**Background**
We build handling equipment for car plants. One customer's operators lift front and rear axle modules from racks to the assembly line, a job too heavy for people and too awkward for a plain hoist. They need a rail-hung, air-balanced manipulator with a gripper for these modules, guided by hand. We expect to sell about 40 a year. The next customer's module will differ, but the lift should stay the same. It is a mid-priced machine: cost matters, but a stopped line costs more. We have a general metal shop with cutting, forming, machining, welding and coating, and the usual suppliers of profiles, castings, plastics, pneumatics and crane parts.

**Goals**
- Lift 80 kg at 0.3 m/s.
- Serve an area of at least 3.8 x 2.3 m.
- Pick up and set down with the module's lowest pick-up faces anywhere from 0.55 to 1.2 m above the floor.
- Turn the module through at least 200 degrees.
- Need no more than 60 N from one operator to keep it rolling.
- Let operators of different heights guide it from either end.
- Hold the load after a stop, a burst line or loss of air. Never let go of a hanging module, nor close on a hand.

**Constraints**
- The module has two outer pick-up faces 480 mm apart on one side and two 460 mm apart on the other, with 390 mm between the rows. An inner pair, 344 mm apart, faces a central seat.
- It hangs from roof steel 3.94 m above the floor. No posts may stand in the station.
- Hung mass without a module: at most 450 kg.
- No single length over 4 m can be brought into the hall.
- The tool must stay within 1.7 x 0.75 m in plan to pass between racks.
- The only service is dry air at 6 bar, up to 400 l/min. There is no electric supply.
- Dry indoor hall, shift work. EN 14238 applies.

**Design reasoning**

**What the lift and the hands must bear**

The slide and empty tool come to about 93 kg. With 80 kg of module the lift holds 173 kg, or 1,700 N. I allow a 200 N push at the grips, which is far more than rolling needs. It acts worst with the slide down and the front grips at their lowest setting, 0.55 m above the floor.

**1. A rigid column under a light bridge crane**

- A jointed arm on a central post would need 2.2 m of reach to cover the corners. Tool and module at that reach put over 3 kN m into a post, and no post is allowed.
- A rope hoist covers the area, but the module swings and tips when it is pulled from a rack.
- A telescopic column under a rolling bridge stays upright and leaves the floor free.

Runways of 5,600 mm and bridge rails of 3,600 mm leave 4.2 x 2.6 m of travel between the buffers. The runways are made in lengths of 2,360 and 3,240 mm to enter the hall, spliced under the middle hanger.

**2. Rails that forgive the building**

Slotted hangers set the gauge and packers the level. Only one rail of each pair guides its trolleys sideways. Those on the other float 6 mm each way, so an error of gauge can't wedge them.

With the column at the bridge's end, all its weight hangs on two bridge trolleys. The manipulator, at most about 171 kg, and the 80 kg module give 1.3 kN each; the bridge and the push bring this to about 2.1 kN, against 3 kN rated.

**3. One cylinder, pulling directly**

A 2:1 chain drive would halve the stroke, but double the force to 3.4 kN and add a chain to guard. There is height for a direct cylinder inside the columns.

- An 80 bore with a 25 rod has 4,536 mm² on the pulling side: 2,041 N at 4.5 bar, the lowest supply allowed. A 63 bore would give 1,180 N and fail.
- The balance pressures are 2.0 bar empty (907 N) and 3.7 bar loaded (1,678 N).
- The 800 mm stroke takes the rests' seats from 0.445 to 1.245 m.
- A normally shut valve in the lifting port and a spring-applied rod lock, rated 3,000 N both ways, hold the load.

**4. Guides 200 mm apart**

The fixed column is a 180 x 170 mm aluminium extrusion and the slide a 130 mm one. Two size 20 profile rails run in four ball blocks. The push acts 1.83 m below the blocks' middle: 365 N m over 200 mm, shared by two rails, and the push itself make about 1 kN a block, against 17.8 kN. Shims take up the extrusions' error, and the brackets are dowelled once the slide runs freely.

**5. A swivel that can't wind up its hoses**

A 40 mm spindle in 42CrMo4 turns in two opposed 30208 taper roller bearings. Two pegs meet buffers and then a steel block, which ends the turn at 235 degrees. The tool hangs on six M10 screws, so another gripper fits the same lift.

**6. Hooks under the module, some of them fixed**

Suction and magnets need clean flat faces, which an axle module lacks. Hooks also carry the weight by shape. Making every hook move would need more cylinders and wouldn't locate the module. So two fixed rests face two swinging jaws, and two sliding hooks draw toward a fixed ledge.

- Half the load on a jaw's foot, 76 mm from its pivot, gives 30 N m. I ask for three times that, 90 N m.
- An 80 bore cylinder at 3.2 bar pushes 1,608 N. Its lever is 71 mm on a module and 63 mm at full stroke: 114 and 101 N m.
- The 50 bore hook cylinder pulls 564 N.
- Acetal pads protect the module and are replaceable.

**7. A frame sized by the grip, not the weight**

If the module touches a jaw 96 mm below its pivot, each jaw thrusts 1,190 N. At the upper beam, 406 mm higher, two jaws make 970 N m. The beam is solid, 50 wide and 40 high: 970 N m / 13,300 mm³ = 73 MPa. It and the 50 x 50 x 4 main beam are S355. The post is flat bar, bored from both ends and left solid over most of the lower beam's joint.

**8. Logic in air alone**

With no electric supply, the valves do the thinking.

- Sensors on all three clamp cylinders and on the ledge must agree before the loaded pressure comes on.
- Clamps shut only when both front stations are pressed, which keeps that operator's hands away.
- They open only with less than 2.4 bar in the lift line, so that the module is standing, and more than 50 mm above the slide's lower end, where the cylinder's cap could feign a landing.
- Pilot check valves keep the clamps shut if a tube bursts.

**9. Handles at both ends**

Each handlebar pivots and bolts in one of three holes, 26 degrees apart. The front grips' height changes by about 350 mm, the rear ones' by only 90 mm.

**Making 40 a year**

- Track and columns: aluminium extrusions, sawn and drilled. Only the guides' seats and windows are milled. The dies serve every later machine.
- Frame, carriage and handles: sawn tube and bar with laser-cut plates, MIG welded and powder-coated. The hook rail's seat is milled after welding, because welding pulls the beam.
- Jaw cranks: laser-cut and ground to 14.5 mm, to fit the 16 mm bought forks.
- Cabinet and gripper box: 1.2 mm sheet, folded and welded.
- Pads: milled acetal. Pins and spindle: turned and ground.
- Bought: trolleys, cylinders, rod lock, rails, bearings, valves, drag chain, button stations and the service table.

**Where the air runs**

Two coiled hoses on wires follow the crane to a filter-regulator and the column's cabinet. Five tubes pass through a drag chain behind the column, then a conduit loop to the gripper's box. Sleeves lead on to the handles and jaws.

**Order of assembly**

1. Splice, hang and level the runways. Bolt up the bridge, its M10 tie bolts to 30 N m, and roll it in.
2. Fit the slide in its blocks, then shim, tighten, ream and dowel.
3. Build the swivel, couple the lift cylinder, add the carriage (M12 bolts to 60 N m) and roll the column in.
4. Mount the cabinet, filter and chain.
5. Weld and coat the frame; add hooks, ledge, rests, jaws, box and handles.
6. Bolt on the tool, connect the lines, set the pressures, proof-load, and test the stop, a pulled tube and loss of air.

For service, the air is shut off and the manual vents opened. A rubber-topped stop keeps the slide in its guides while the cylinder is out. It is no catch for a free fall. Before a vent is opened or the cylinder uncoupled, a stand must bear the slide, tool and any module, 173 kg. Each machine must come with one, which isn't in the model yet: a bought lift table with a self-locking screw, rated 350 kg, whose deck goes from 0.35 to 1.2 m. The rests' soles stand 0.41 to 1.21 m above the floor, so with 60 mm timber blocks under both rests it reaches them anywhere. Where a module hangs lower, higher blocks stand on the deck or the floor. The rests are 0.22 m off the column's axis: 1,700 N there gives the guides 374 N m, about what the push does. The cylinder comes out from below with the slide raised, so the slide must be strapped up first.

**Check against the brief**

- 80 kg: met by the cylinder, 2,041 N against 1,700 N. The strength of the tracks, hangers, neck and hooks isn't shown and has to be worked out before the proof load.
- Front and rear modules: missed where their masses differ. The loaded pressure suits one module mass and must be reset for another. A lighter one would rise by itself, so front and rear modules need a regulator each and a feeler on the gripper that sends the load signal to the right one. It needs a shape that only the heavier module has, still to be found, a sixth tube in the chain, a wider conduit and a larger cabinet.
- 0.3 m/s: to be tested. It needs 4,536 mm² x 300 mm/s x 4.7 bar absolute, about 384 l/min, close to the 400 available. The 10 mm coils are over 11 m long: their pressure loss has to be worked out, since the lift locks under 4.5 bar, and wider hose fitted if it is too much.
- Area: met, 4.2 x 2.6 m against 3.8 x 2.3 m.
- Pick-up height, 0.55 to 1.2 m: met, 0.445 to 1.245 m, with release from 0.495 m.
- Turn, at least 200 degrees: met, 235 degrees, or about 221 before the buffers.
- Rolling force: to be tested. At 1% drag, up to 345 kg needs about 34 N, plus the coils' pull.
- Handles: met at the front; missed at the rear, with only 90 mm of adjustment. There the bar must slide on an upright with holes over 350 mm; its clearance to the racks and the slack in its hoses have to be worked out.
- Holding and safe release: provided for; to be tested with each fault. But after a burst line or loss of air only trapped air holds the jaws, and a loaded one opens when leaks bring it under about 0.85 bar. They need a mechanical lock, not in the model yet, unless tests show that the trapped air lasts until any hanging module can be set down.
- Closing on a hand: guarded for the operator at the front stations; missed for anyone else near the hooks. The clamps must close at a pressure too low to injure, to be found by test, and get 3.2 bar only once their sensors find the module. The valves for this, and room for them in the gripper's box, have to be worked out. The model that follows has none of the changes asked for here, and this one, the rear bar and the module feeler with its regulator must be in it before release.
- Module's faces: met, with hook rows at 480, 460 and 344 mm, and about 390 mm between the backs of rests and jaws when shut on a module.
- Roof steel: met at 3.94 m, with no posts.
- Hung mass: estimated at 324 kg; a sum of the parts runs nearer 370 kg, against 450 kg allowed. To be weighed.
- Longest piece: met, 3.6 m of the 4 m allowed.
- Tool in plan, 1.7 x 0.75 m: met, about 1.51 x 0.65 m at the longest handle setting.
- Air only: met, with no electric part; whether 400 l/min is enough waits on the speed test.
- Dry hall, shift work: paint, zinc and anodising suit the hall. Life isn't shown; that of seals, wheels and guides has to be worked out from the buyer's lifts per shift.
- EN 14238: to be assessed.
- Price: not costed.

Trade-offs still open:

- The parking brake holds only travel along the bridge; the other travel and the swivel are held by hand. The assessment to EN 14238 must say whether they need brakes.
- The release lock can't tell a module under about 18 kg from an empty tool: 2.4 bar holds 111 kg, less 93 kg. Friction in the lift raises that limit, which has to be tested; a module below it must not be hung on this machine. The buyer must name his lightest; if it comes near, the ledge's sensor must bar the release too.
- A module touching higher on the jaws raises the frame's stress: at the pads' tops, 53 mm below the pivots, the upper beam gets about 1,560 N m, or 117 MPa. The frame's welds see that load at every grip. They have to be worked out for the number of grips, to be asked of the buyer, and need a fatigue test.

design.py (build123d, millimetres) builds the pieces and their assembly, and ends with product, the parts list, where each made piece names the folder of its shop programs. Its other words: bodies: what moves as one, the first standing still; joins: how the copies of a body hold; joints: a tree, each at 0 in the pose drawn; stops: copies that meet at the end of a range; loops: pins that close a linkage; cables: drawn only; order: each copy with the way it comes from, and how far; show: about six seconds of the product at work; stands: false if it is held, hung or bolted down; mounted: what a wall, door or bench holds; bends: pressed aside as the other moves; in_place: wound, tied or threaded where it sits; carries: the load of its use; yearly: how many are made in a year; spec: the ratings, loads, sizes and flows of such a product; drives: what moves each axis; tools: tool points with their payload; tolerances: datums, sizes and fits that matter, by piece. Part 1 of 6:

FILE: design.py
"""Rail-hung, air-balanced column manipulator with a gripper for axle modules."""

import math
from functools import cache

from build123d import *


PITCH = {4: 0.7, 5: 0.8, 6: 1, 8: 1.25, 10: 1.5, 12: 1.75}
CLEAR = {4: 4.5, 5: 5.5, 6: 6.6, 8: 9, 10: 11, 12: 13.5}
CAP_HEAD = {4: 7, 5: 8.5, 6: 10, 8: 13, 10: 16}
KEY = {4: 3, 5: 4, 6: 5, 8: 6, 10: 8}
HEXAGON = {6: (10, 4), 8: (13, 5.3), 10: (16, 6.4), 12: (18, 7.5)}
G18, G38 = (9.73, 0.907), (16.66, 1.337)  # air ports G1/8 and G3/8: diameter, pitch
X, Y, Z = Vector(1, 0, 0), Vector(0, 1, 0), Vector(0, 0, 1)
SIDES, LEAD_IN = (-1, 1), 0.6

# Light crane. The column's axis is x = y = 0, and heights count from the shop's floor.
TRACK_W, TRACK_H, TRACK_WALL = 100, 140, 3.5
TRACK_FLANGE, TRACK_SLOT = 7, 22
TRACK_WEB = 80  # roof of the trolley chamber
TEE_MOUTH, TEE_W, TEE_LIP, TEE_H = 14, 32, 6, 17  # slot in the track's top
TRACK_PORTS = [(x * 42, y) for x in SIDES for y in (12, 128)]
RUNWAY_X0, RUNWAY_L = -1050, 5600  # the ends are set by the site
# Each runway is two lengths that meet under its middle hanger, with a strap on each side
SPLICE_X, SPLICE, SPLICE_Y, SPLICE_SCREWS = 1310, (300, 34, 6), 12, (25, 75, 125)
SHORT_RUNWAY_L = SPLICE_X - RUNWAY_X0
BRIDGE_Y0, BRIDGE_L, BRIDGE_X, BRIDGE_Z = -1310, 3600, 520, 3500
RUNWAY_INSET = 590  # from the bridge's ends
RUNWAY_Y = (BRIDGE_Y0 + RUNWAY_INSET, BRIDGE_Y0 + BRIDGE_L - RUNWAY_INSET)
TROLLEY_L, TROLLEY_DROP, TROLLEY_FOOT = 200, 75, 14
TROLLEY_BOLTS, WHEEL_D, WHEEL_X = 64, 66, 60
LIFT_ROLLER_GAP, STRIKER = 0.6, (40, 5)
RUNWAY_Z = BRIDGE_Z + TRACK_H + TROLLEY_DROP
HANGER_X = (RUNWAY_X0 + 300, SPLICE_X, RUNWAY_X0 + RUNWAY_L - 300)
HANGER_L, HANGER_W, HANGER_H = 110, 100, 80
HANGER_T, HANGER_R, HANGER_SPAN = 6, 8, 220
# Slots in the hangers set the runways' gauge, and packers of 2 to 8 their level
HANGER_BOLTS, HANGER_SLOT, PACKER = 170, 16, (100, 60, 4)
SLOT_BAR = (100, 30, 12)
END_T, BUFFER_D, BUFFER_H, BUFFER_Z = 8, 50, 80, 45
# Eye for the wire that carries a coiled hose, and the coil's axis under it
WIRE_ARM, COIL_Z, COIL_R = (125, 110), 75, 45
TOW_T, TOW_X, TOW_W = 6, 30, 44  # arms that draw the coils along
TOW_H = TROLLEY_DROP + COIL_Z
TIE_W, TIE_H, TIE_INSET, TIE_PLATE_T = 40, 120, 527, 10
TIE_PLATE_W, TIE_BOLTS, TIE_BOLT_Z = 110, 80, 100
TIE_L = 2 * (BRIDGE_X - TRACK_W / 2 - TIE_PLATE_T)
TIE_Y = (BRIDGE_Y0 + TIE_INSET, BRIDGE_Y0 + BRIDGE_L - TIE_INSET)

# Carriage
CARRIAGE_TUBE, CARRIAGE_L, CARRIAGE_Y, CARRIAGE_X = 60, 1160, 320, 120
CARRIAGE_TOP = BRIDGE_Z - TROLLEY_DROP
HEAD_PLATE = (2 * CARRIAGE_X + 40, 220, 15)
CARRIAGE_SLEEVE, BEAM_SLEEVE = (20, 3), (16, 2.5)  # tubes where bolts pass through hollow sections
BRAKE_X, BRAKE_Y, BRAKE_Z, BRAKE_PLATE = BRIDGE_X + 30, CARRIAGE_Y - 130, 3405, 8
BRAKE_PAD = (30, 20)

# Columns
COLUMN_W, COLUMN_D, COLUMN_CHAMFER = 180, 170, 30
COLUMN_WALL, COLUMN_Z0 = 4.5, 2224
COLUMN_TOP = CARRIAGE_TOP - CARRIAGE_TUBE - HEAD_PLATE[2]
COLUMN_PORTS = [(x * 68, y * 64) for x in SIDES for y in SIDES]
COLUMN_GROOVE, COLUMN_RIB = 20, 42
COVER_T = 6
SLIDE_W, SLIDE_CHAMFER, SLIDE_WALL = 130, 20, 3.5
SLIDE_Z0, SLIDE_L = 1882, 1445
SLIDE_PORTS = [(x * 40, y * 57) for x in SIDES for y in SIDES]
SLIDE_CAP_T, STOP_PAD = 8, (56, 12, 10)
CAP_PAD_AT = (58, -18)  # the cap's two pads stand aside of the stroke valve's roller
STOP_Z, STOP_H = 2482, 30  # lower stop inside the fixed column
LIFT = 800
# Profile rails, sizes 20 and 25: width, height, waist, hole, counterbore, its depth
GUIDE_20, GUIDE_25, GUIDE_PITCH = (20, 17.5, 14.6, 6, 9.5, 8.5), (23, 22, 16.6, 7, 11, 9), 60
# Their blocks: height over the seat, gap, width, length, steel length, holes along, across, thread, its depth
BLOCK_20, BLOCK_25 = (30, 4.6, 44, 77.5, 50.5, 36, 32, 5, 6), (40, 5.5, 48, 104.6, 78.6, 50, 35, 6, 9)
RAIL_L = 1440
RAIL_HOLES = [10 + GUIDE_PITCH * k for k in range(RAIL_L // GUIDE_PITCH)]
BRACKET_H, BRACKET_W, BRACKET_FLANGE = 100, 104, 10
BRACKET_T, BRACKET_BOSS, BRACKET_SCREWS = 28, 60, (82, 36)
BLOCK_Z = (COLUMN_Z0 + BRACKET_H / 2, COLUMN_Z0 + BRACKET_H / 2 + 200)
WINDOW, SHIM_T = (48, 84, 5.5), 1
RAIL_SHOULDER, RAIL_LEAD, BRACKET_DOWEL = (6, 3), 2, (6, 20)  # behind each rail and in each bracket's rear flange
# Lift cylinder ISO 15552, 80 bore with a longer rod and both ports in its rear cap
LIFT_E, LIFT_TG, LIFT_CAP = 94, 72, 43
LIFT_BODY, LIFT_ROD, LIFT_PORT = 128 + LIFT, 25, 18
LIFT_BOSS, ROD_LOCK_L, ROD_LOCK_GRIP, LOCK_TUBE_Y = (45, 34), 110, 40, 53  # rod lock on its front cap
# The stroke valve's roller rides on the slide's side, and drops off its top in the last 50 mm
STROKE_AT, STROKE_SCREW = (23, SLIDE_Z0 + SLIDE_L - LIFT + 50), 15
# A notch in the slide's cap lets the roller by, and a ramp round the notch lifts it back onto the slide
ROLLER_NOTCH, RAMP_RISE, RAMP_ANGLE = (15, 16, 2), 4, 30

# Swivel: two taper roller bearings 30208 back to back
FLANGE_Z, FLANGE_D, FLANGE_T = 1846, 120, 12
FLANGE_PCD, PILOT_D = 90, 25
SPINDLE_FLANGE, SEAL_D, SPINDLE_D = 14, 50, 40
SHOULDER, SPINDLE_L, SPINDLE_THREAD = 35, 128, 18
FOOT_T, FOOT_LUG, FOOT_RECESS = 20, (84, 30), 3
SEAL_OD, SEAL_T = 72, 8
FOOT_Z = SLIDE_Z0 - FOOT_T
BEARING_OD, BEARING_T, BEARING_B, BEARING_C = 80, 19.75, 18, 16
HOUSING_D, HOUSING_H, HOUSING_PCD = 102, 101, 91
HOUSING_BORE, CUP_DEPTH, GREASE_Z = 70, 40, 1912
HOUSING_Z = SLIDE_Z0 - FOOT_RECESS
LOWER_CUP_Z, UPPER_CUP_Z = FLANGE_Z + SHOULDER + BEARING_T, HOUSING_Z + HOUSING_H - CUP_DEPTH
CUP_SEAT, CONE_BORE = BEARING_OD - 0.05, SPINDLE_D - 0.016  # the cups are tight in the light alloy, the cones on a k6 seat
CAP_T, CAP_H, CAP_BOSS, CAP_SPIGOT = 14, 34, 40, 3
COUPLING_Z, COUPLING_L = HOUSING_Z + HOUSING_H + CAP_H, 92
# Two hardened pegs in the spindle's flange meet two buffers on a steel block under the foot plate's rear corner; they end
# the swing before the gripper box reaches the conduit
PEG_D, PEG_L, PEG_DEPTH, PEG_ANGLES = 10, 50, 24, (-112.5, -67.5)
BUMPER_ANGLE, BUMPER_SPREAD, BUMPER_R, BUMPER_T = 45, 40, 82, 25
BUMPER_SCREWS, BUMPER_LUG, SWIVEL_BUFFER = [(87, s * 8) for s in SIDES], 54, (20, 25)
BUMPER_NOSE, BUFFER_GIVE = (63, 70), 10  # at the end of the buffer's stroke the peg meets a nose of the block
DOWEL_D, DOWEL_GRIP = 8, 0.03  # pegs and dowels are pressed into holes reamed this much under size
SWIVEL_POSE = -14
SWIVEL_RANGE = (BUMPER_ANGLE + BUMPER_SPREAD - 360 - PEG_ANGLES[0], BUMPER_ANGLE - BUMPER_SPREAD - PEG_ANGLES[1])

# Cabinet and gripper box
SHEET, SHEET_R, RIM_T = 1.2, 1.2, 3
CABINET_W, CABINET_H, CABINET_D, CABINET_Z = 380, 300, 186, 2597
DOOR_D, DOOR_GAP, CABINET_RIM = 15, 2, 22
CABINET_SCREWS = [(x * COLUMN_RIB, y * 120) for x in SIDES for y in SIDES]
CABINET_PLATE, STANDOFF_H, VALVE_PLATE_T = (320, 240), 12, 2
CABINET_STANDOFFS = [(x * 148, y * 108) for x in SIDES for y in SIDES]
FLOOR_UNIONS, FLOOR_UNION_Z, ROOF_UNION = (62, 96, 126, 152), 40, (-122, 112)
BACK_UNIONS = [(172, -30), (172, 30)]
# Slots in the cabinet's back and the box's far wall let the valves' exhaust out
VENT, CABINET_VENTS, BOX_VENTS = (60, 6), [(-145, 20 * k) for k in range(-3, 4)], [(0, 60 + 15 * k) for k in range(3)]
LOCK_X, HINGE_Y, HINGE_D = -135, 90, 6
HINGE_L, HINGE_SCREW = 50, 8
HINGE_HOLES = [s * HINGE_Y + t * 16 for s in SIDES for t in SIDES]
BOX_L, BOX_W, BOX_H, BOX_U = 240, 320, 150, 232
LID_H, LID_LAP, BOX_RIM, GASKET_T = 16, 2.5, 18, 3
GASKET_FREE = 4.5
BOX_PLATE, BOX_BOLTS, BOX_WASHER = (170, 260), 124, (30, 10.5, 2.5)
BOX_STANDOFFS = [(x * 75, y * 120) for x in SIDES for y in SIDES]
LID_SCREWS = [(x * (BOX_L / 2 - 11), y * (BOX_W / 2 - 40)) for x in SIDES for y in SIDES]
BOX_INLET, BOX_OUTLET_V, BOX_OUTLET_Z = (12, 75), 85, 26
# Air units: length, width, height, and their push-in ports with the tubes that they take; a port named twin opens into the
# passage of the one before it, and one without a tube is tapped G3/8
UNITS = {"Dump valve": (64, 40, 46, {"in": 10, "out": 10}),
         "Cabinet manifold": (110, 24, 24, {"empty": 6, "loaded": 6, "booster": 10, "guard": 6, "gripper": 6, "in": 10}),
         "Precision regulator": (52, 52, 44, {"in": 6, "out": 6}),
         "Selector valve": (84, 27, 35, {"out": 6, "in": 6, "pilot": 4, "pilot twin": 4}),
         "Shuttle valve": (54, 22, 24, {"a": 6, "out": 6, "b": 6}),
         "Booster": (80, 66, 58, {"pilot": 6, "in": 10, "out": 12, "gauge": 4, "exhaust": 12}),
         "Exhaust valve": (64, 30, 40, {"in": 12, "silencer": 0, "pilot": 4}),
         "Exhaust shuttle": (54, 22, 24, {"out": 4, "a": 4, "b": 4}),
         "Supply sensor": (84, 27, 35, {"in": 6, "out": 6}),
         "Stop valve": (84, 27, 35, {"out": 6, "in": 6, "pilot": 4}),
         "Line sensor": (84, 27, 35, {"pilot": 4, "pilot twin": 4, "in": 6, "out": 6, "out twin": 4}),
         "Interlock valve": (76, 22, 30, {"in": 4, "out": 4, "out twin": 4, "pilot": 4}),
         "Box manifold": (110, 24, 24, {"sensors": 4, "front": 4, "in": 6, "clamps": 6, "rear 1": 4, "rear 2": 4}),
         "Clamp regulator": (46, 40, 34, {"out": 6, "out twin": 6, "in": 6}),
         "Jaw valve": (118, 27, 35, {"in": 6, "pilot shut": 4, "pilot open": 4, "shut": 6, "shut twin": 6, "open": 6,
                                     "open twin": 6}),
         "Hook valve": (118, 27, 35, {"open": 6, "shut": 6, "in": 6, "pilot shut": 4, "pilot shut twin": 4, "pilot open": 4,
                                      "pilot open twin": 4}),
         "Release valve": (76, 22, 30, {"in": 4, "in twin": 4, "pilot": 4, "out": 4}),
         "Bleed valve": (76, 22, 30, {"in": 4, "pilot": 4, "out": 4}),
         "Hold valve": (76, 22, 30, {"out": 4, "out twin": 4, "in": 4, "pilot hold": 4, "pilot run": 4}),
         "Signal shuttle": (54, 22, 24, {"out": 4, "a": 4, "b": 4})}
RESERVOIR = (190, 52)
# Their places on the two plates
CABINET_UNITS = {"Dump valve": [(-98, 88)], "Reservoir": [(40, 84)], "Cabinet manifold": [(72, 40)],
                 "Precision regulator": [(-118, 8), (-50, 8)], "Selector valve": [(-108, -72)],
                 "Shuttle valve": [(-62, -104)], "Booster": [(18, -44)], "Exhaust valve": [(18, 8)],
                 "Exhaust shuttle": [(105, -102)], "Supply sensor": [(105, 10)], "Stop valve": [(105, -20)],
                 "Line sensor": [(105, -50)], "Interlock valve": [(105, -77)]}
BOX_UNITS = {"Box manifold": [(0, -112)], "Clamp regulator": [(-52, -42)], "Hold valve": [(35, -56)], "Jaw valve": [(5, 0)],
             "Hook valve": [(5, 38)], "Release valve": [(-41, 76)], "Bleed valve": [(41, 76)],
             "Signal shuttle": [(-32, 112), (32, 112)]}
CLAMP_BAR = 3.2  # the clamp regulator's setting
UNIT_SCREWS = 36
FILTER_AT, FILTER_TILT, FILTER_PLATE_T, FILTER_SCREW_Z = (106, 2872), 20, 4, (2800, 2850)

# Cable chain, its guide and brackets
CHAIN_W, CHAIN_H, CHAIN_PITCH, CHAIN_R = 70, 50, 56, 75
CHAIN_X, CHAIN_Y, CHAIN_LOOP_Z = -18, 130, 2945
CHAIN_LINKS = (15, 11)  # moving run, fixed run
CHAIN_SCREWS = [(y * 20, z) for y in SIDES for z in (14, 40)]
BRACKET_SHEET, JOG_Z, CONDUIT_AT = 3, 2022, (CHAIN_X - CHAIN_R + 2, CHAIN_Y - 10)
ARM_SCREWS = [(x * 14, z) for x in SIDES for z in (1910, 1990)]
GUIDE_X, GUIDE_Z, GUIDE_H, GUIDE_SHEET = -137, 2825, 280, 2
GUIDE_LIP = (22, 30, 10)  # flared lip at its foot: length, angle, and how far it is set in from the corners
GUIDE_SCREWS = [(x * COLUMN_RIB, GUIDE_Z + z * 110) for x in SIDES for z in SIDES]
ANCHOR_Z = CHAIN_LOOP_Z - CHAIN_LINKS[1] * CHAIN_PITCH
ANCHOR_SCREWS = [(COLUMN_RIB, ANCHOR_Z + z) for z in (10, 44)]

# Gripper frame: u along it, v across it, z from the floor
NECK_D, NECK_WALL, BEAM = 42.4, 5, 50
BEAM_Z, BEAM_END, BEAM_WALL, BEAM_CAP_T = 1669, 74, 4, 6
POST_U, POST_W, POST_TOP, FOOT_BAR_Z = -210, 40, 1700, 1374
# The post is flat bar, solid where the jaws' thrust goes into the lower beam; a bore from each end lightens it
POST_BORE, POST_BORE_DEPTHS = 25, (120, 150)
POST_BACK, POST_FACE, BEAM_TOP = POST_U - POST_W / 2, POST_U + POST_W / 2, BEAM_Z + BEAM / 2
FOOT_BAR, FOOT_BAR_L, TUBE_CAP = (50, 30), 530, 3
FOOT_BAR_U, POST_BOTTOM = POST_BACK - FOOT_BAR[0] / 2, FOOT_BAR_Z - FOOT_BAR[1] / 2
# The jaws' moment, up to 970 N m, goes through the solid cross block, upper beam and neck web into the main beam's cap
UPPER_BEAM, UPPER_Z, COPE_DEPTH, NECK_WEB_T = (50, 40), 1760, 12, 15
CROSS_U, CROSS_W, CROSS_H, CROSS_L, CROSS_BLOCK = 238, 50, 60, 540, 60
CROSS_BOTTOM, CROSS_TOP = UPPER_Z - CROSS_H / 2, UPPER_Z + CROSS_H / 2
REAR_ARM, REAR_ARM_Z, REAR_END = (50, 30), 1745, 456
PLATE, GUSSET_T, FRAME_WALL, LIGHT_WALL, WELD_CHAMFER = 8, 6, 3, 2, 2
LOWER_BEAM, LOWER_Z, LOWER_END = (30, 45), 1521, 42
RAIL_SEAT = (4, 14, 8)  # milled after welding: its depth, its start from the post, the radius of its run-out
LOWER_TOP = LOWER_Z - RAIL_SEAT[0] + LOWER_BEAM[1]
HOOK_RAIL_U, HOOK_RAIL_L, HOOK_RAIL_HOLES = -175, 216, [18 + GUIDE_PITCH * k for k in range(4)]
HANGER_U, HANGER_PAD, BEAM_HANGER_T = 10, (-27, 70, 8), 10
ARM_BAR, ARM_U, ARM_V = 30, -100, -130
# Swing jaws
JAW_V, JAW_PIVOT, JAW_OPEN = 230, (226, 1450), 44
CRANK_PIN, CYLINDER_PIVOT = (69, -82), (296, 1688)
JAW_T, PIN_D, BUSH_D = 15, 16, 18
CRANK_T = 14.5  # the crank is ground on both sides, so that it fits its fork whatever the plate's thickness
PIN_PLAY, EYE_R = 0.05, 17
LEG_U, LEG_W, LEG_T, LEG_GAP = 170, 33, 10, 32
KNEE_Z, LEG_WEB_Z, LEG_WEB_T = 1490, 1520, 4
HEAD_U, HEAD_W, HEAD_T = (168, 312), 80, 15
HEAD_BOLTS, HEAD_SCREWS = 44, (222, 264)
HEAD_Z = CROSS_BOTTOM - HEAD_T
JAW_BUSH = (20, 7, 28, 8.3)  # seat, its length, flange, its thickness
PAD_W, PAD_T, PAD_FOOT_T, PAD_HEEL = 32, 28, 26, 8
PAD_SLOT, PAD_GAP, PAD_SCREWS = 18, JAW_T + 1, (28, 76)
JAW_PAD, JAW_PAD_AT = (106, 56), (-20, -53)  # length and foot; its back's top on the crank
REST_PAD, REST_AT, REST_TILT = (94, 72), (-260, 1298), 22
REST_V, REST_PLATE, REST_SCREWS = 240, (64, 64), (26, 44)
# Compact cylinders: side, length, screws apart, their thread, rod, its shoulder, stroke, bore
JAW_CYLINDER, HOOK_CYLINDER = (95.5, 129, 72, 10, 20, 10, 75, 80), (65.5, 145, 46.5, 8, 16, 8, 100, 50)
BRAKE_CYLINDER = (47, 54, 32.5, 6, 12, 7, 10, 32)
CLEVIS_DROP, CLEVIS_PLATE, FORK_L, FORK_W = 36, 12, 64, 32
FORK_GAP, ROD_STUD, PORT_IN = 16, 40, 8.2
CLEVIS_GAP, CLEVIS_W, CLEVIS_SPACER = 50, 90, (22, 16.2, 16.5)  # rear clevis ISO 15552 MP2, 80 bore
# The cylinders' sensor slots: their place across a side, mouth, lips, width, depth; and where each piston stands on a part
SENSOR_SLOT, JAW_SENSOR_Z, HOOK_SENSOR_Z = (0.11, 5.2, 1.5, 7, 4.5), 93, 30
# Sliding hooks and their ledge
HOOK_CYLINDER_AT, CYLINDER_PLATE_T, HOOK_BLOCK_U = (-97, 1517), 12, -17
HOOK_BAR_U = ARM_U + CYLINDER_PLATE_T + HOOK_CYLINDER[1] + HOOK_CYLINDER[5] + HOOK_CYLINDER[6]
HOOK_V, HOOK_W, HOOK_T = 172, 50, 8
HOOK_R, HOOK_Z0, HOOK_H = 10, 1322, 248
HOOK_FOOT, HOOK_BAR_T, HOOK_BAR_H = 48, 12, 77
TONGUE_T, TONGUE_W, HOOK_SCREW_Z, LINER_SCREW_Z = 12, 60, (1501, 1533), (1400, 1440)
TONGUE_SKIM, COUPLING_SCREWS = 0.5, [(s * 19, 0) for s in SIDES]  # the block's milled seat; the rod's coupling
TONGUE_Z = LOWER_Z - BLOCK_25[0] - TONGUE_T + TONGUE_SKIM
LINER = (12, 131, 45, 24)  # thickness, height, foot, its thickness
LEDGE_Z, LEDGE_FLANGE, LEDGE_SCREWS = 1439, (92, 56), (72, 36)
LEDGE_STUB, LEDGE_PLATE, LEDGE_BLOCK = (25, 36), (1387, 1467, 15), (45, 80, 34)
LEDGE_U = POST_FACE + 3 * PLATE + LEDGE_STUB[1]
# Outriggers and handles
TUBE_D, TUBE_WALL, KNUCKLE, LOCK_R = 32, 2, (18, 46, 50), 30
LOCK_OFF, LOCK_HOLES, CHEEK_T, CHEEK_REACH = 34, (30, 56, 82), 6, 46
CHEEK_PLAY = 0.3  # on each side of a knuckle, for paint and weld; the bolts draw it up
FRONT_PIVOT, FRONT_TILT, FRONT_REACH = (POST_BACK - CHEEK_REACH, 1668), 22, 330
FRONT_BAR, FRONT_GRIPS = 530, 240
REAR_PIVOT, REAR_REACH, REAR_BAR, REAR_GRIPS = (REAR_END + GUSSET_T + CHEEK_REACH, 1728), 196, 640, 288
FRONT_GRIP_TILT, REAR_GRIP_TILT, SEAT_T = 55, 35, 6
SEAT_W, HANDLE_T = 50, 5
BRACKET_FIXING = [(-18, 0), (-42, 0)]  # countersunk under the button station
SEAT_SCREWS, GRIP_X, GRIP_Z = [(-40, y * 15) for y in SIDES], 24, 58
GRIP_D, GRIP_L, CORE_D = 32, 112, 22
BUTTON_BOX, BUTTON_BASE, BUTTON_X = 66, 22, -23
BOX_SEAT_Z = TUBE_D / 2 + SEAT_T + HANDLE_T
# Cable ties round 10 mm lines: their places along the beam, the front outrigger and the rear bar, and the lines' centres
BAND_W, BAND_T, LINE_D = 4.8, 1.2, 10
BEAM_BAND_U, TUBE_BAND_AT, BAR_BAND_V = -85, 121, 58
BEAM_LINES = [(v, (BEAM + LINE_D) / 2 + 0.3) for v in (17, 6.5)]
TUBE_LINES = [(s * 5.2, (TUBE_D + LINE_D) / 2 - 0.3) for s in (1, -1)]
BAR_LINES = [(15, -15)]
STOP_STATION_V, STOP_STATION = -150, (84, 46)  # width and height; it stands behind the near button station
SIGNAL_V, GUARD_SCREWS = 70, [(BUTTON_X + x * 18, BOX_SEAT_Z + 11) for x in SIDES]


def turned(point, angle, about=(0, 0)):
    """A point of a side view, turned anticlockwise and set down at about."""
    c, s = math.cos(math.radians(angle)), math.sin(math.radians(angle))
    return (about[0] + point[0] * c - point[1] * s, about[1] + point[0] * s + point[1] * c)


def grid(a, b):
    return [(x * a / 2, y * b / 2) for x in SIDES for y in SIDES]


def ring(diameter, count, start=0):
    return [turned((diameter / 2, 0), start + 360 * k / count) for k in range(count)]


ROD_PIN = turned(CRANK_PIN, JAW_OPEN, JAW_PIVOT)
ROD_REACH = math.dist(ROD_PIN, CYLINDER_PIVOT)
CYLINDER_LEAN = math.degrees(math.atan2(ROD_PIN[0] - CYLINDER_PIVOT[0], CYLINDER_PIVOT[1] - ROD_PIN[1]))

# ---------------------------------------------------------------- features

HOLES = []  # the hole table of what has been built: kind, size, mouth, direction, depth
PROFILES = []  # and the half sections of what is turned


def outline(*corners):
    """A face through corners (x, y), or (x, y, radius) where one is rounded."""
    with BuildSketch() as face:
        Polygon(*[c[:2] for c in corners], align=None)
        for x, y, radius in (c for c in corners if len(c) == 3):
            fillet(face.vertices().sort_by_distance((x, y, 0))[0], radius)
    return face.sketch


def octagon(width, depth, cut):
    a, b = width / 2, depth / 2
    return [(a, cut - b), (a, b - cut), (a - cut, b), (cut - a, b), (-a, b - cut), (-a, cut - b), (cut - a, -b), (a - cut, -b)]


def block(x0, x1, y0, y1, z0, z1, mode=Mode.ADD):
    with Locations(((x0 + x1) / 2, (y0 + y1) / 2, (z0 + z1) / 2)):
        Box(abs(x1 - x0), abs(y1 - y0), abs(z1 - z0), mode=mode)


def rod(d, start, way, length, mode=Mode.ADD):
    add(Solid.make_cylinder(d / 2, length, Plane(start, z_dir=way)), mode=mode)


def hexagon(flats, z0, z1):
    extrude(Pos(0, 0, z0) * outline(*ring(flats / math.cos(math.pi / 6), 6)), z1 - z0, dir=Z)


def spin(*profile):
    """A turned body about z from its half section (radius, z)."""
    PROFILES.append(list(profile))
    revolve(Plane.XZ * outline(*profile), Axis.Z)


def on(points, z):
    return [(x, y, z) for x, y in points]


def drill(d, mouths, way, depth, kind="drill", through=True):
    for mouth in mouths:
        HOLES.append(dict(kind=kind, d=d, at=Vector(mouth), way=Vector(way), depth=depth, through=through))
    add([Solid.make_cylinder(d / 2, depth, Plane(mouth, z_dir=way)) for mouth in mouths], mode=Mode.SUBTRACT)


def tap(size, mouths, way, depth, through=True):
    """Metric coarse thread; a blind one is drilled three pitches deeper."""
    drill(size, mouths, way, depth, "tap", through)
    if not through:
        add([Solid.make_cylinder((size - PITCH[size]) / 2, depth + 3 * PITCH[size], Plane(m, z_dir=way)) for m in mouths],
            mode=Mode.SUBTRACT)


def countersink(size, mouths, way):
    """Seat for an ISO 10642 head."""
    for mouth in mouths:
        HOLES.append(dict(kind="sink", d=2.24 * size, at=Vector(mouth), way=Vector(way), depth=0.62 * size, through=False))
    add([Solid.make_cone(1.12 * size, size / 2, 0.62 * size, Plane(m, z_dir=way)) for m in mouths], mode=Mode.SUBTRACT)


def lead_in(d, mouths, way, size=LEAD_IN):
    for mouth in mouths:
        HOLES.append(dict(kind="sink", d=d + 2 * size, at=Vector(mouth), way=Vector(way), depth=size, through=False))
    add([Solid.make_cone(d / 2 + size, d / 2 - size, 2 * size, Plane(m, z_dir=way)) for m in mouths], mode=Mode.SUBTRACT)


def ream(d, mouths, way, depth, through=True):
    drill(d, mouths, way, depth, "ream", through)
    lead_in(d, mouths, way)


def slots(plane, centres, length, width, depth, angle=0):
    """Cut from the plane against its normal."""
    with BuildSketch() as cut:
        with Locations(*centres):
            SlotOverall(length, width, rotation=angle)
    extrude(plane * cut.sketch, depth, dir=-plane.z_dir, mode=Mode.SUBTRACT)


def bend(centre, a, b, radius, thick, length, angle=90):
    """A bend in sheet, about centre, from direction a toward direction b."""
    far = 2 * (radius + thick)
    with BuildSketch() as section:
        Circle(radius + thick)
        Circle(radius, mode=Mode.SUBTRACT)
        Polygon((0, 0), (far, 0), turned((far, 0), angle), align=None, mode=Mode.INTERSECT)
    extrude(Plane(centre, x_dir=a, z_dir=a.cross(b)) * section.sketch, length / 2, both=True)


def tray(length, width, height):
    """A floor with four walls folded up; two walls lap the others' edges."""
    # The corners are welded shut and dressed before the coat; they are drawn as they leave the brake
    k = SHEET + SHEET_R
    a, b = length / 2 - k, width / 2 - k
    block(-a, a, -b, b, 0, SHEET)
    for s in SIDES:
        bend((0, s * b, k), -Z, s * Y, SHEET_R, SHEET, 2 * a)
        block(-length / 2, length / 2, s * (b + SHEET_R), s * width / 2, k, height)
        bend((s * a, 0, k), -Z, s * X, SHEET_R, SHEET, 2 * b)
        block(s * (a + SHEET_R), s * length / 2, -b - SHEET_R + 0.3, b + SHEET_R - 0.3, k, height)


def hollow_section(width, height, wall, length):
    """Cold-formed tube along z: width along x."""
    with BuildSketch() as section:
        RectangleRounded(width, height, 1.5 * wall)
        RectangleRounded(width - 2 * wall, height - 2 * wall, 0.5 * wall, mode=Mode.SUBTRACT)
    extrude(section.sketch, length)


def round_tube(d, wall, length):
    rod(d, (0, 0, 0), Z, length)
    rod(d - 2 * wall, (0, 0, 0), Z, length, Mode.SUBTRACT)


def slab(length, width, thick, corner=3):
    """A plate about the origin with rounded corners."""
    extrude(outline(*[(x * length / 2, y * width / 2, corner) for x, y in ((-1, -1), (1, -1), (1, 1), (-1, 1))]), thick, dir=Z)


# ---------------------------------------------------------------- crane and carriage


def track_section():
    a, inner, roof = TRACK_W / 2, TRACK_W / 2 - TRACK_WALL, TRACK_H - TEE_LIP - TEE_H - TRACK_WALL
    with BuildSketch() as section:
        RectangleRounded(TRACK_W, TRACK_H, 3, align=(Align.CENTER, Align.MIN))
        with Locations((0, TRACK_FLANGE)):
            RectangleRounded(2 * inner, TRACK_WEB - TRACK_FLANGE, 3, align=(Align.CENTER, Align.MIN), mode=Mode.SUBTRACT)
        Rectangle(TRACK_SLOT, 2 * TRACK_FLANGE, mode=Mode.SUBTRACT)
        step, top, floor = TEE_W / 2 + TRACK_WALL, TRACK_H - TRACK_WALL, TRACK_WEB + TRACK_WALL
        Polygon((-inner, floor), (inner, floor), (inner, top), (step, top), (step, roof), (-step, roof), (-step, top),
                (-inner, top), align=None, mode=Mode.SUBTRACT)
        with Locations((0, TRACK_H - TEE_LIP - TEE_H / 2)):
            Rectangle(TEE_W, TEE_H, mode=Mode.SUBTRACT)
        with Locations((0, TRACK_H)):
            Rectangle(TEE_MOUTH, 2 * TEE_LIP, mode=Mode.SUBTRACT)
        with Locations(*TRACK_PORTS):
            Rectangle(14, 18)
            Circle((8 - PITCH[8]) / 2, mode=Mode.SUBTRACT)
        with Locations(*[(s * a, y) for s in SIDES for y in (26, TRACK_H - 26)]):
            Rectangle(3, 4, mode=Mode.SUBTRACT)
    return section.sketch


def tap_ends(size, ports, length, depth):
    tap(size, on(ports, 0), Z, depth)
    tap(size, on(ports, length), -Z, depth)


def runway_length(length):
    """Its free end lies on z = 0."""
    extrude(track_section(), length)
    tap(8, on(TRACK_PORTS, 0), Z, 22)
    for s in SIDES:
        tap(8, [(s * TRACK_W / 2, SPLICE_Y, length - z) for z in SPLICE_SCREWS], -s * X, 15)


@cache
def make_runway():
    with BuildPart() as track:
        runway_length(RUNWAY_L - SHORT_RUNWAY_L)
    return track.part


@cache
def make_short_runway():
    with BuildPart() as track:
        runway_length(SHORT_RUNWAY_L)
    return track.part


SPLICE_HOLES = [(s * x, 0) for s in SIDES for x in SPLICE_SCREWS]


@cache
def make_splice_strap():
    (length, width, thick), low = SPLICE, -SPLICE_Y
    with BuildPart() as strap:
        extrude(outline((-length / 2, low, 3), (length / 2, low, 3), (length / 2, low + width, 3), (-length / 2, low + width, 3)),
                thick, dir=Z)
        drill(CLEAR[8], on(SPLICE_HOLES, thick), -Z, thick)
    return strap.part


@cache
def make_bridge_rail():
    with BuildPart() as track:
        extrude(track_section(), BRIDGE_L)
        tap_ends(8, TRACK_PORTS, BRIDGE_L, 22)
        for d, wall in ((BEAM_SLEEVE[0] + 0.5, 1), (CLEAR[10], -1)):  # the outer wall takes the bolts' sleeves
            drill(d, [(wall * TRACK_W / 2, TIE_BOLT_Z, z + s * TIE_BOLTS / 2) for z in (TIE_INSET, BRIDGE_L - TIE_INSET)
                      for s in SIDES], -wall * X, TRACK_WALL)
    return track.part


@cache
def make_tie_sleeve():
    with BuildPart() as sleeve:
        round_tube(*BEAM_SLEEVE, TRACK_W - TRACK_WALL)
    return sleeve.part


def end_plate_holes():
    drill(CLEAR[8], on(TRACK_PORTS, END_T), -Z, END_T)
    tap(8, [(0, BUFFER_Z, END_T)], -Z, END_T)


@cache
def make_end_plate():
    a = TRACK_W / 2 + 2
    with BuildPart() as plate:
        extrude(outline((-a, 0, 4), (a, 0, 4), (a, TRACK_H, 4), (-a, TRACK_H, 4)), END_T, dir=Z)
        end_plate_holes()
    return plate.part


@cache
def make_wire_end_plate():
    a, (x, y) = TRACK_W / 2 + 2, WIRE_ARM
    with BuildPart() as plate:
        extrude(outline((-a, 0, 4), (a, 0, 4), (a, COIL_Z - TOW_W / 2, 8), (x + TOW_W / 2, COIL_Z - TOW_W / 2, 8),
                        (x + TOW_W / 2, y + 14, 8), (a, TRACK_H), (-a, TRACK_H, 4)), END_T, dir=Z)
        end_plate_holes()
        drill(8, [(x, y, END_T)], -Z, END_T)
        drill(UNIONS["large"][0] + 0.5, [(x, COIL_Z, END_T)], -Z, END_T)
    return plate.part


@cache
def make_tow_arm():
    """Stands on the bridge and draws the runway's hose."""
    t, k, a, b = TOW_T, 2 * TOW_T, SLOT_BAR[0] / 2, TOW_W / 2
    with BuildPart() as arm:
        extrude(outline((-20, -a, 5), (TOW_X + t - k, -a), (TOW_X + t - k, a), (-20, a, 5)), t, dir=Z)
        bend((TOW_X + t - k, 0, k), -Z, X, t, t, 2 * a)
        extrude(Plane.YZ.offset(TOW_X) * outline((-a, k), (a, k), (a, 3 * k), (b, TOW_H + b, 8), (-b, TOW_H + b, 8),
                                                 (-a, 3 * k)), t, dir=X)
        drill(CLEAR[12], [(0, s * TROLLEY_BOLTS / 2, t) for s in SIDES], -Z, t)
        drill(UNIONS["large"][0] + 0.5, [(TOW_X, 0, TOW_H)], X, t)
    return arm.part


@cache
def make_tow_plate():
    """Welded to the carriage, it draws the bridge's hose. The union's axis is the origin."""
    b, beam_end, top = TOW_W / 2, BRIDGE_X + WIRE_ARM[0] - CARRIAGE_L / 2, -TOW_H - 6
    low = top - CARRIAGE_TUBE + 12
    with BuildPart() as plate:
        extrude(outline((beam_end + 36, low, 3), (beam_end + 36, top, 3), (beam_end - 2, top, 6), (b, b, 8), (-b, b, 8),
                        (-b, -b, 8), (beam_end - 24, low, 8)), TOW_T, dir=Z)
        drill(UNIONS["large"][0] + 0.5, [(0, 0, TOW_T)], -Z, TOW_T)
    return plate.part


@cache
def make_slot_bar():
    with BuildPart() as bar:
        slab(*SLOT_BAR)
        tap(12, [(s * TROLLEY_BOLTS / 2, 0, SLOT_BAR[2]) for s in SIDES], -Z, SLOT_BAR[2])
    return bar.part


@cache
def make_hanger():
    """Hat bracket between the runway and the building's steel."""
    a, k, wall = HANGER_L / 2, HANGER_R + HANGER_T, HANGER_W / 2
    with BuildPart() as hat:
        block(-a, a, k - wall, wall - k, 0, HANGER_T)
        for s in SIDES:
            bend((0, s * (wall - k), k), -Z, s * Y, HANGER_R, HANGER_T, HANGER_L)
            block(-a, a, s * (wall - HANGER_T), s * wall, k, HANGER_H - k)
            bend((0, s * (wall + HANGER_R), HANGER_H - k), -s * Y, Z, HANGER_R, HANGER_T, HANGER_L)
            block(-a, a, s * (wall + HANGER_R), s * HANGER_SPAN / 2, HANGER_H - HANGER_T, HANGER_H)
        drill(CLEAR[12], [(s * TROLLEY_BOLTS / 2, 0, HANGER_T) for s in SIDES], -Z, HANGER_T)
        slots(Plane.XY.offset(HANGER_H), grid(TROLLEY_BOLTS, HANGER_BOLTS), HANGER_SLOT + CLEAR[12], CLEAR[12], HANGER_T, 90)
    return hat.part


@cache
def make_hanger_packer():
    """Its slots are open, so that it can be changed with the bolts only slackened."""
    with BuildPart() as packer:
        slab(*PACKER)
        slots(Plane.XY.offset(PACKER[2]), [(s * TROLLEY_BOLTS / 2, PACKER[1] / 2) for s in SIDES], PACKER[1] + CLEAR[12],
              CLEAR[12], PACKER[2], 90)
    return packer.part


TIE_PORTS = [(0, s * 40) for s in SIDES]


def tie_section():
    """Slot 8 building profile, 40 x 120."""
    with BuildSketch() as section:
        RectangleRounded(TIE_W, TIE_H, 4)
        with GridLocations(TIE_W, 40, 2, 3):
            Rectangle(9, 8, mode=Mode.SUBTRACT)
        with GridLocations(TIE_W - 16, 40, 2, 3):
            RectangleRounded(8, 18, 1, mode=Mode.SUBTRACT)
        with Locations((0, -20), (0, 20)):
            RectangleRounded(TIE_W - 8, 14, 2, mode=Mode.SUBTRACT)
        with Locations((0, 0)):
            RectangleRounded(8, 18, 2, mode=Mode.SUBTRACT)
        with Locations(*TIE_PORTS):
            Circle((8 - PITCH[8]) / 2, mode=Mode.SUBTRACT)
    return section.sketch


@cache
def make_bridge_tie():
    with BuildPart() as tie:
        extrude(tie_section(), TIE_L)
        tap_ends(8, TIE_PORTS, TIE_L, 25)
    return tie.part


@cache
def make_tie_plate():
    with BuildPart() as plate:
        slab(TIE_PLATE_W, TIE_H + 8, TIE_PLATE_T, 5)
        drill(CLEAR[10], [(s * TIE_BOLTS / 2, TIE_BOLT_Z - TRACK_H / 2, TIE_PLATE_T) for s in SIDES], -Z, TIE_PLATE_T)
        drill(CLEAR[8], on(TIE_PORTS, TIE_PLATE_T), -Z, TIE_PLATE_T)
        countersink(8, on(TIE_PORTS, TIE_PLATE_T), -Z)
    return plate.part


CARRIAGE_BOLTS = [s * BRIDGE_X + t * TROLLEY_BOLTS / 2 for s in SIDES for t in SIDES]


@cache
def make_carriage_beam():
    with BuildPart() as tube:
        hollow_section(CARRIAGE_TUBE, CARRIAGE_TUBE, FRAME_WALL, CARRIAGE_L)
        drill(CARRIAGE_SLEEVE[0] + 0.2, [(0, CARRIAGE_TUBE / 2, CARRIAGE_L / 2 + x) for x in CARRIAGE_BOLTS], -Y, CARRIAGE_TUBE)
    return tube.part


@cache
def make_carriage_sleeve():
    with BuildPart() as sleeve:
        round_tube(*CARRIAGE_SLEEVE, CARRIAGE_TUBE)
    return sleeve.part


@cache
def make_carriage_tie():
    length = 2 * CARRIAGE_Y - CARRIAGE_TUBE
    with BuildPart() as tube:
        hollow_section(CARRIAGE_TUBE, CARRIAGE_TUBE, FRAME_WALL, length)
        drill(5, [(0, CARRIAGE_TUBE / 2, length / 2)], -Y, FRAME_WALL)  # vent
    return tube.part


@cache
def make_head_plate():
    thick = HEAD_PLATE[2]
    with BuildPart() as plate:
        slab(*HEAD_PLATE, 10)
        drill(70, [(0, 0, thick)], -Z, thick)
        drill(CLEAR[10], on(COLUMN_PORTS + grid(LIFT_TG, LIFT_TG), thick), -Z, thick)
        drill(8, [(0, -LOCK_TUBE_Y, thick)], -Z, thick)  # for the rod lock's tube
    return plate.part


@cache
def make_brake_plate():
    reach = CARRIAGE_Y - CARRIAGE_TUBE / 2 - BRAKE_Y
    with BuildPart() as plate:
        extrude(outline((-28, -28, 6), (28, -28, 6), (28, reach), (-28, reach)), BRAKE_PLATE, dir=Z)
        drill(CLEAR[6], on(grid(BRAKE_CYLINDER[2], BRAKE_CYLINDER[2]), BRAKE_PLATE), -Z, BRAKE_PLATE)
    return plate.part


@cache
def make_brake_rib():
    with BuildPart() as rib:
        extrude(outline((0, 0), (-70, 0), (-70, -6), (-6, -34), (0, -34)), GUSSET_T, dir=Z)
    return rib.part


# ---------------------------------------------------------------- columns and swivel


def column_section(stock=0):
    """The extrusion leaves stock on the two sides, which are milled parallel for the guide brackets."""
    a, b = COLUMN_W / 2, COLUMN_D / 2
    with BuildSketch() as section:
        add(outline(*[(x, y, 2) for x, y in octagon(COLUMN_W, COLUMN_D, COLUMN_CHAMFER)]))
        Polygon(*octagon(COLUMN_W - 2 * COLUMN_WALL, COLUMN_D - 2 * COLUMN_WALL, COLUMN_CHAMFER - 2.6), align=None,
                mode=Mode.SUBTRACT)
        with Locations(*grid(COLUMN_W - 13, BRACKET_SCREWS[0])):  # ribs that take the screws
            RectangleRounded(11, 16, 2)
        with Locations(*grid(2 * COLUMN_RIB, COLUMN_D - 11)):
            RectangleRounded(14, 9, 2)
        with Locations(*COLUMN_PORTS):
            Circle(8.5)
            Circle((10 - PITCH[10]) / 2, mode=Mode.SUBTRACT)
        if stock:
            with Locations((-a, 0), (a, 0)):
                Rectangle(2 * stock, BRACKET_W + 2)
        with Locations(*[(s * COLUMN_GROOVE, t * b) for s in SIDES for t in SIDES]):
            Rectangle(5, 4, mode=Mode.SUBTRACT)
        with Locations(*[(s * a, t * 30) for s in SIDES for t in SIDES]):
            Rectangle(2, 3, mode=Mode.SUBTRACT)
    return section.sketch


BRACKET_HOLES = [(s * BRACKET_SCREWS[0] / 2, k * BRACKET_SCREWS[1]) for s in SIDES for k in (-1, 0, 1)]
BRACKET_DOWELS = [(BRACKET_SCREWS[0] / 2, s * BRACKET_SCREWS[1] / 2) for s in SIDES]
STOP_SCREWS = [(s * 9, STOP_Z + STOP_H / 2) for s in SIDES]
STROKE_SCREWS = [(BRACKET_SCREWS[0] / 2 - STROKE_AT[0], s * STROKE_SCREW) for s in SIDES]


@cache
def make_fixed_column():
    a, b, length = COLUMN_W / 2, COLUMN_D / 2, COLUMN_TOP - COLUMN_Z0
    front = [(x, CABINET_Z + y) for x, y in CABINET_SCREWS] + [(COLUMN_RIB, z) for z in FILTER_SCREW_Z]
    with BuildPart() as column:
        extrude(column_section(), length)
        with BuildSketch(Plane.YZ):
            with Locations(*[(0, z - COLUMN_Z0) for z in BLOCK_Z]):
                RectangleRounded(*WINDOW)
        extrude(amount=a, both=True, mode=Mode.SUBTRACT)
        tap_ends(10, COLUMN_PORTS, length, 28)
        for s in SIDES:
            tap(8, [(s * a, y, z + dz - COLUMN_Z0) for z in BLOCK_Z for y, dz in BRACKET_HOLES], -s * X, 12)
            drill(BRACKET_DOWEL[0] - DOWEL_GRIP, [(s * a, y, z + dz - COLUMN_Z0) for z in BLOCK_Z for y, dz in BRACKET_DOWELS],
                  -s * X, 12, "ream")
        drill(14, [(a, STROKE_AT[0], STROKE_AT[1] - COLUMN_Z0)], -X, COLUMN_WALL)
        tap(5, [(a, STROKE_AT[0] + y, STROKE_AT[1] + z - COLUMN_Z0) for y, z in STROKE_SCREWS], -X, 12)
        tap(6, [(x, -b, z - COLUMN_Z0) for x, z in front], Y, 10)
        tap(6, [(x, b, z - COLUMN_Z0) for x, z in GUIDE_SCREWS + ANCHOR_SCREWS], -Y, 10)
        drill(CLEAR[8], [(x, b, z - COLUMN_Z0) for x, z in STOP_SCREWS], -Y, COLUMN_WALL)
    return column.part


@cache
def make_column_cover():
    room = SLIDE_W + 4
    with BuildPart() as cover:
        with BuildSketch():
            add(outline(*[(x, y, 2) for x, y in octagon(COLUMN_W, COLUMN_D, COLUMN_CHAMFER)]))
            Polygon(*octagon(room, room, SLIDE_CHAMFER + 1), align=None, mode=Mode.SUBTRACT)
            with Locations((0, RAIL_SHOULDER[0] / 2)):
                RectangleRounded(room + 2 * GUIDE_20[1] - 1, GUIDE_20[0] + RAIL_SHOULDER[0] + 4, 3, mode=Mode.SUBTRACT)
        extrude(amount=COVER_T)
        drill(CLEAR[10], on(COLUMN_PORTS, COVER_T), -Z, COVER_T)
    return cover.part


BLOCK_HOLES = grid(BLOCK_20[6], BLOCK_20[5])
BLOCK_SEAT = SLIDE_W / 2 + BLOCK_20[0] + SHIM_T - COLUMN_W / 2


@cache
def make_guide_shim():
    """Picked to suit once the slide runs in its blocks, and pushed in from above astride their screws"""
    a, low, high = BLOCK_20[2] / 2, -25, BRACKET_H / 2
    with BuildPart() as shim:
        extrude(outline((-a, low, 1), (a, low, 1), (a, high, 2), (-a, high, 2)), SHIM_T, dir=Z)
        slots(Plane.XY.offset(SHIM_T), [(s * BLOCK_20[6] / 2, low) for s in SIDES], BLOCK_20[5] - 2 * low + CLEAR[5], CLEAR[5],
              SHIM_T, 90)
    return shim.part


@cache
def make_guide_bracket():
    """Lies on the fixed column's side and holds one ball block in its window."""
    with BuildPart() as bracket:
        slab(BRACKET_W, BRACKET_H, BRACKET_T)
        for s in SIDES:
            block(s * BRACKET_BOSS / 2, s * BRACKET_W, -BRACKET_H, BRACKET_H, BRACKET_FLANGE, BRACKET_T, Mode.SUBTRACT)
        block(-WINDOW[0] / 2, WINDOW[0] / 2, -BRACKET_H, BRACKET_H, 0, BLOCK_SEAT, Mode.SUBTRACT)
        drill(CLEAR[8], on(BRACKET_HOLES, BRACKET_FLANGE), -Z, BRACKET_FLANGE)
        drill(CLEAR[5], on(BLOCK_HOLES, BRACKET_T), -Z, BRACKET_T - BLOCK_SEAT)
        drill(10, on(BLOCK_HOLES, BRACKET_T), -Z, 8, "counterbore", False)
        # Reamed together with the column when the slide runs freely
        ream(BRACKET_DOWEL[0] - DOWEL_GRIP, on(BRACKET_DOWELS, BRACKET_FLANGE), -Z, BRACKET_FLANGE)
    return bracket.part


def slide_section(stock=0):
    """The extrusion leaves stock on the rails' seats and shoulders, which are milled parallel."""
    a, (wide, high) = SLIDE_W / 2, RAIL_SHOULDER
    with BuildSketch() as section:
        add(outline(*[(x, y, 2) for x, y in octagon(SLIDE_W, SLIDE_W, SLIDE_CHAMFER)]))
        Polygon(*octagon(SLIDE_W - 2 * SLIDE_WALL, SLIDE_W - 2 * SLIDE_WALL, SLIDE_CHAMFER - 2), align=None, mode=Mode.SUBTRACT)
        with Locations((6.5 - a, 0), (a - 6.5, 0)):  # ribs under the rails
            RectangleRounded(11, 20, 2)
        with Locations((0, a - 5.5)):
            RectangleRounded(42, 9, 2)
        with Locations(*SLIDE_PORTS):
            Circle(7)
            Circle((8 - PITCH[8]) / 2, mode=Mode.SUBTRACT)
        with Locations((0, -a)):
            Rectangle(5, 3, mode=Mode.SUBTRACT)
        with Locations(*[(s * (a + high / 2), (GUIDE_20[0] + wide - stock) / 2) for s in SIDES]):
            Rectangle(high, wide + stock)
        if stock:
            with Locations((-a, 0), (a, 0)):
                Rectangle(2 * stock, GUIDE_20[0] + 2)
    return section.sketch


@cache
def make_sliding_column():
    a = SLIDE_W / 2
    with BuildPart() as slide:
        extrude(slide_section(), SLIDE_L)
        tap_ends(8, SLIDE_PORTS, SLIDE_L, 22)
        for s in SIDES:
            tap(5, [(s * a, 0, z) for z in RAIL_HOLES], -s * X, 12)
        tap(6, [(x, a, z - SLIDE_Z0) for x, z in ARM_SCREWS], -Y, 10)
        drill(14, [(0, -a, GREASE_Z - SLIDE_Z0)], Y, SLIDE_WALL)
    return slide.part


@cache
def make_slide_cap():
    """Its tongue rests on the lower stop and keeps the slide in its blocks while the cylinder is out for service."""
    a, b, tongue = 72, 70, COLUMN_D / 2 - COLUMN_WALL - 2
    corners = octagon(2 * a, 2 * b, 26)
    with BuildPart() as cap:
        with BuildSketch():
            add(outline(*corners[:3], (30, b), (30, tongue, 3), (-30, tongue, 3), (-30, b), *corners[3:]))
            RectangleRounded(LIFT_E + 5, LIFT_E + 5, 14, mode=Mode.SUBTRACT)
            with Locations((0, -LIFT_E / 2)):  # way for the rod lock's tube
                RectangleRounded(20, 26, 5, mode=Mode.SUBTRACT)
            with Locations((a, STROKE_AT[0])):  # and for the stroke valve's roller
                RectangleRounded(*ROLLER_NOTCH, mode=Mode.SUBTRACT)
        extrude(amount=SLIDE_CAP_T)
        top, notch = cap.faces().sort_by(Axis.Z)[-1], Vector(a, STROKE_AT[0], SLIDE_CAP_T)
        chamfer(top.edges().sort_by(lambda edge: (edge.center() - notch).length)[:5],
                RAMP_RISE, RAMP_RISE / math.tan(math.radians(RAMP_ANGLE)), reference=top)
        drill(CLEAR[8], on(SLIDE_PORTS, SLIDE_CAP_T), -Z, SLIDE_CAP_T)
    return cap.part


@cache
def make_stop_block():
    with BuildPart() as stop:
        slab(STOP_PAD[0], STOP_H, STOP_PAD[1], 1)
        tap(8, [(x, 0, STOP_PAD[1]) for x, _ in STOP_SCREWS], -Z, STOP_PAD[1])
    return stop.part


@cache
def make_stop_pad():
    with BuildPart() as pad:
        slab(*STOP_PAD, 1)
    return pad.part


HOUSING_HOLES = ring(HOUSING_PCD, 6)
FLANGE_HOLES = [p for k, p in enumerate(ring(FLANGE_PCD, 8)) if k % 4]  # the two places over the beams are left free
BUMPER_HOLES = [turned(p, BUMPER_ANGLE) for p in BUMPER_SCREWS]


@cache
def make_foot_plate():
    corners, (x, w) = [(*c, 2) for c in octagon(SLIDE_W, SLIDE_W, SLIDE_CHAMFER)], FOOT_LUG
    lug = [(SLIDE_W / 2, -w / 2, 7), (x, -w / 2, 5), (x, w / 2, 5), (SLIDE_W / 2, w / 2, 7)]
    ear = [(x, BUMPER_LUG, 5), (BUMPER_LUG, x, 5), (BUMPER_LUG - x + SLIDE_W / 2, SLIDE_W / 2, 7)]
    with BuildPart() as foot:
        extrude(outline(corners[0], *lug[:2], *ear, *corners[3:5], *[(-a, -b, r) for a, b, r in lug], *corners[5:]), FOOT_T,
                dir=Z)
        rod(SEAL_OD, (0, 0, 0), Z, FOOT_T, Mode.SUBTRACT)
        rod(HOUSING_D + 0.06, (0, 0, FOOT_T), -Z, FOOT_RECESS, Mode.SUBTRACT)
        lead_in(SEAL_OD, [(0, 0, 0)], Z)
        lead_in(HOUSING_D + 0.06, [(0, 0, FOOT_T)], -Z)
        drill(CLEAR[6], on(HOUSING_HOLES, 0), Z, FOOT_T - FOOT_RECESS)
        drill(11, on(HOUSING_HOLES, 0), Z, 7, "counterbore", False)
        drill(CLEAR[8], on(SLIDE_PORTS + BUMPER_HOLES, 0), Z, FOOT_T)
        drill(14, on(SLIDE_PORTS, 0), Z, 9, "counterbore", False)
    return foot.part


def bumper_face(s, r, back=SWIVEL_BUFFER[1] - BUFFER_GIVE):
    """A point on a face of the block, which is parallel to the peg at the end of its swing and so far back from it."""
    return turned((r, -s * (PEG_D / 2 + back)), s * BUMPER_SPREAD)

def bumper_seat(s):
    """Where a buffer stands on the block, and the way that it points."""
    return (*bumper_face(s, BUMPER_R), BUMPER_T / 2), Vector(*turned((0, s), s * BUMPER_SPREAD))


@cache
def make_bumper_block():
    """The swivel's axis is the origin."""
    (inner, nose), outer = BUMPER_NOSE, BUMPER_SCREWS[0][0] + 9
    half = lambda s: [(outer, s * 14, 3), (*bumper_face(s, BUMPER_R + 11), 2), (*bumper_face(s, nose), 1),
                      (*bumper_face(s, nose, 0), 1), (*bumper_face(s, inner, 0), 1), (inner + 1, s * 13, 3)]
    with BuildPart() as bumper:
        extrude(outline(*half(1), *half(-1)[::-1]), BUMPER_T, dir=Z)
        tap(8, on(BUMPER_SCREWS, BUMPER_T), -Z, BUMPER_T)
        for mouth, way in map(bumper_seat, SIDES):
            tap(6, [mouth], -way, 10, False)
    return bumper.part
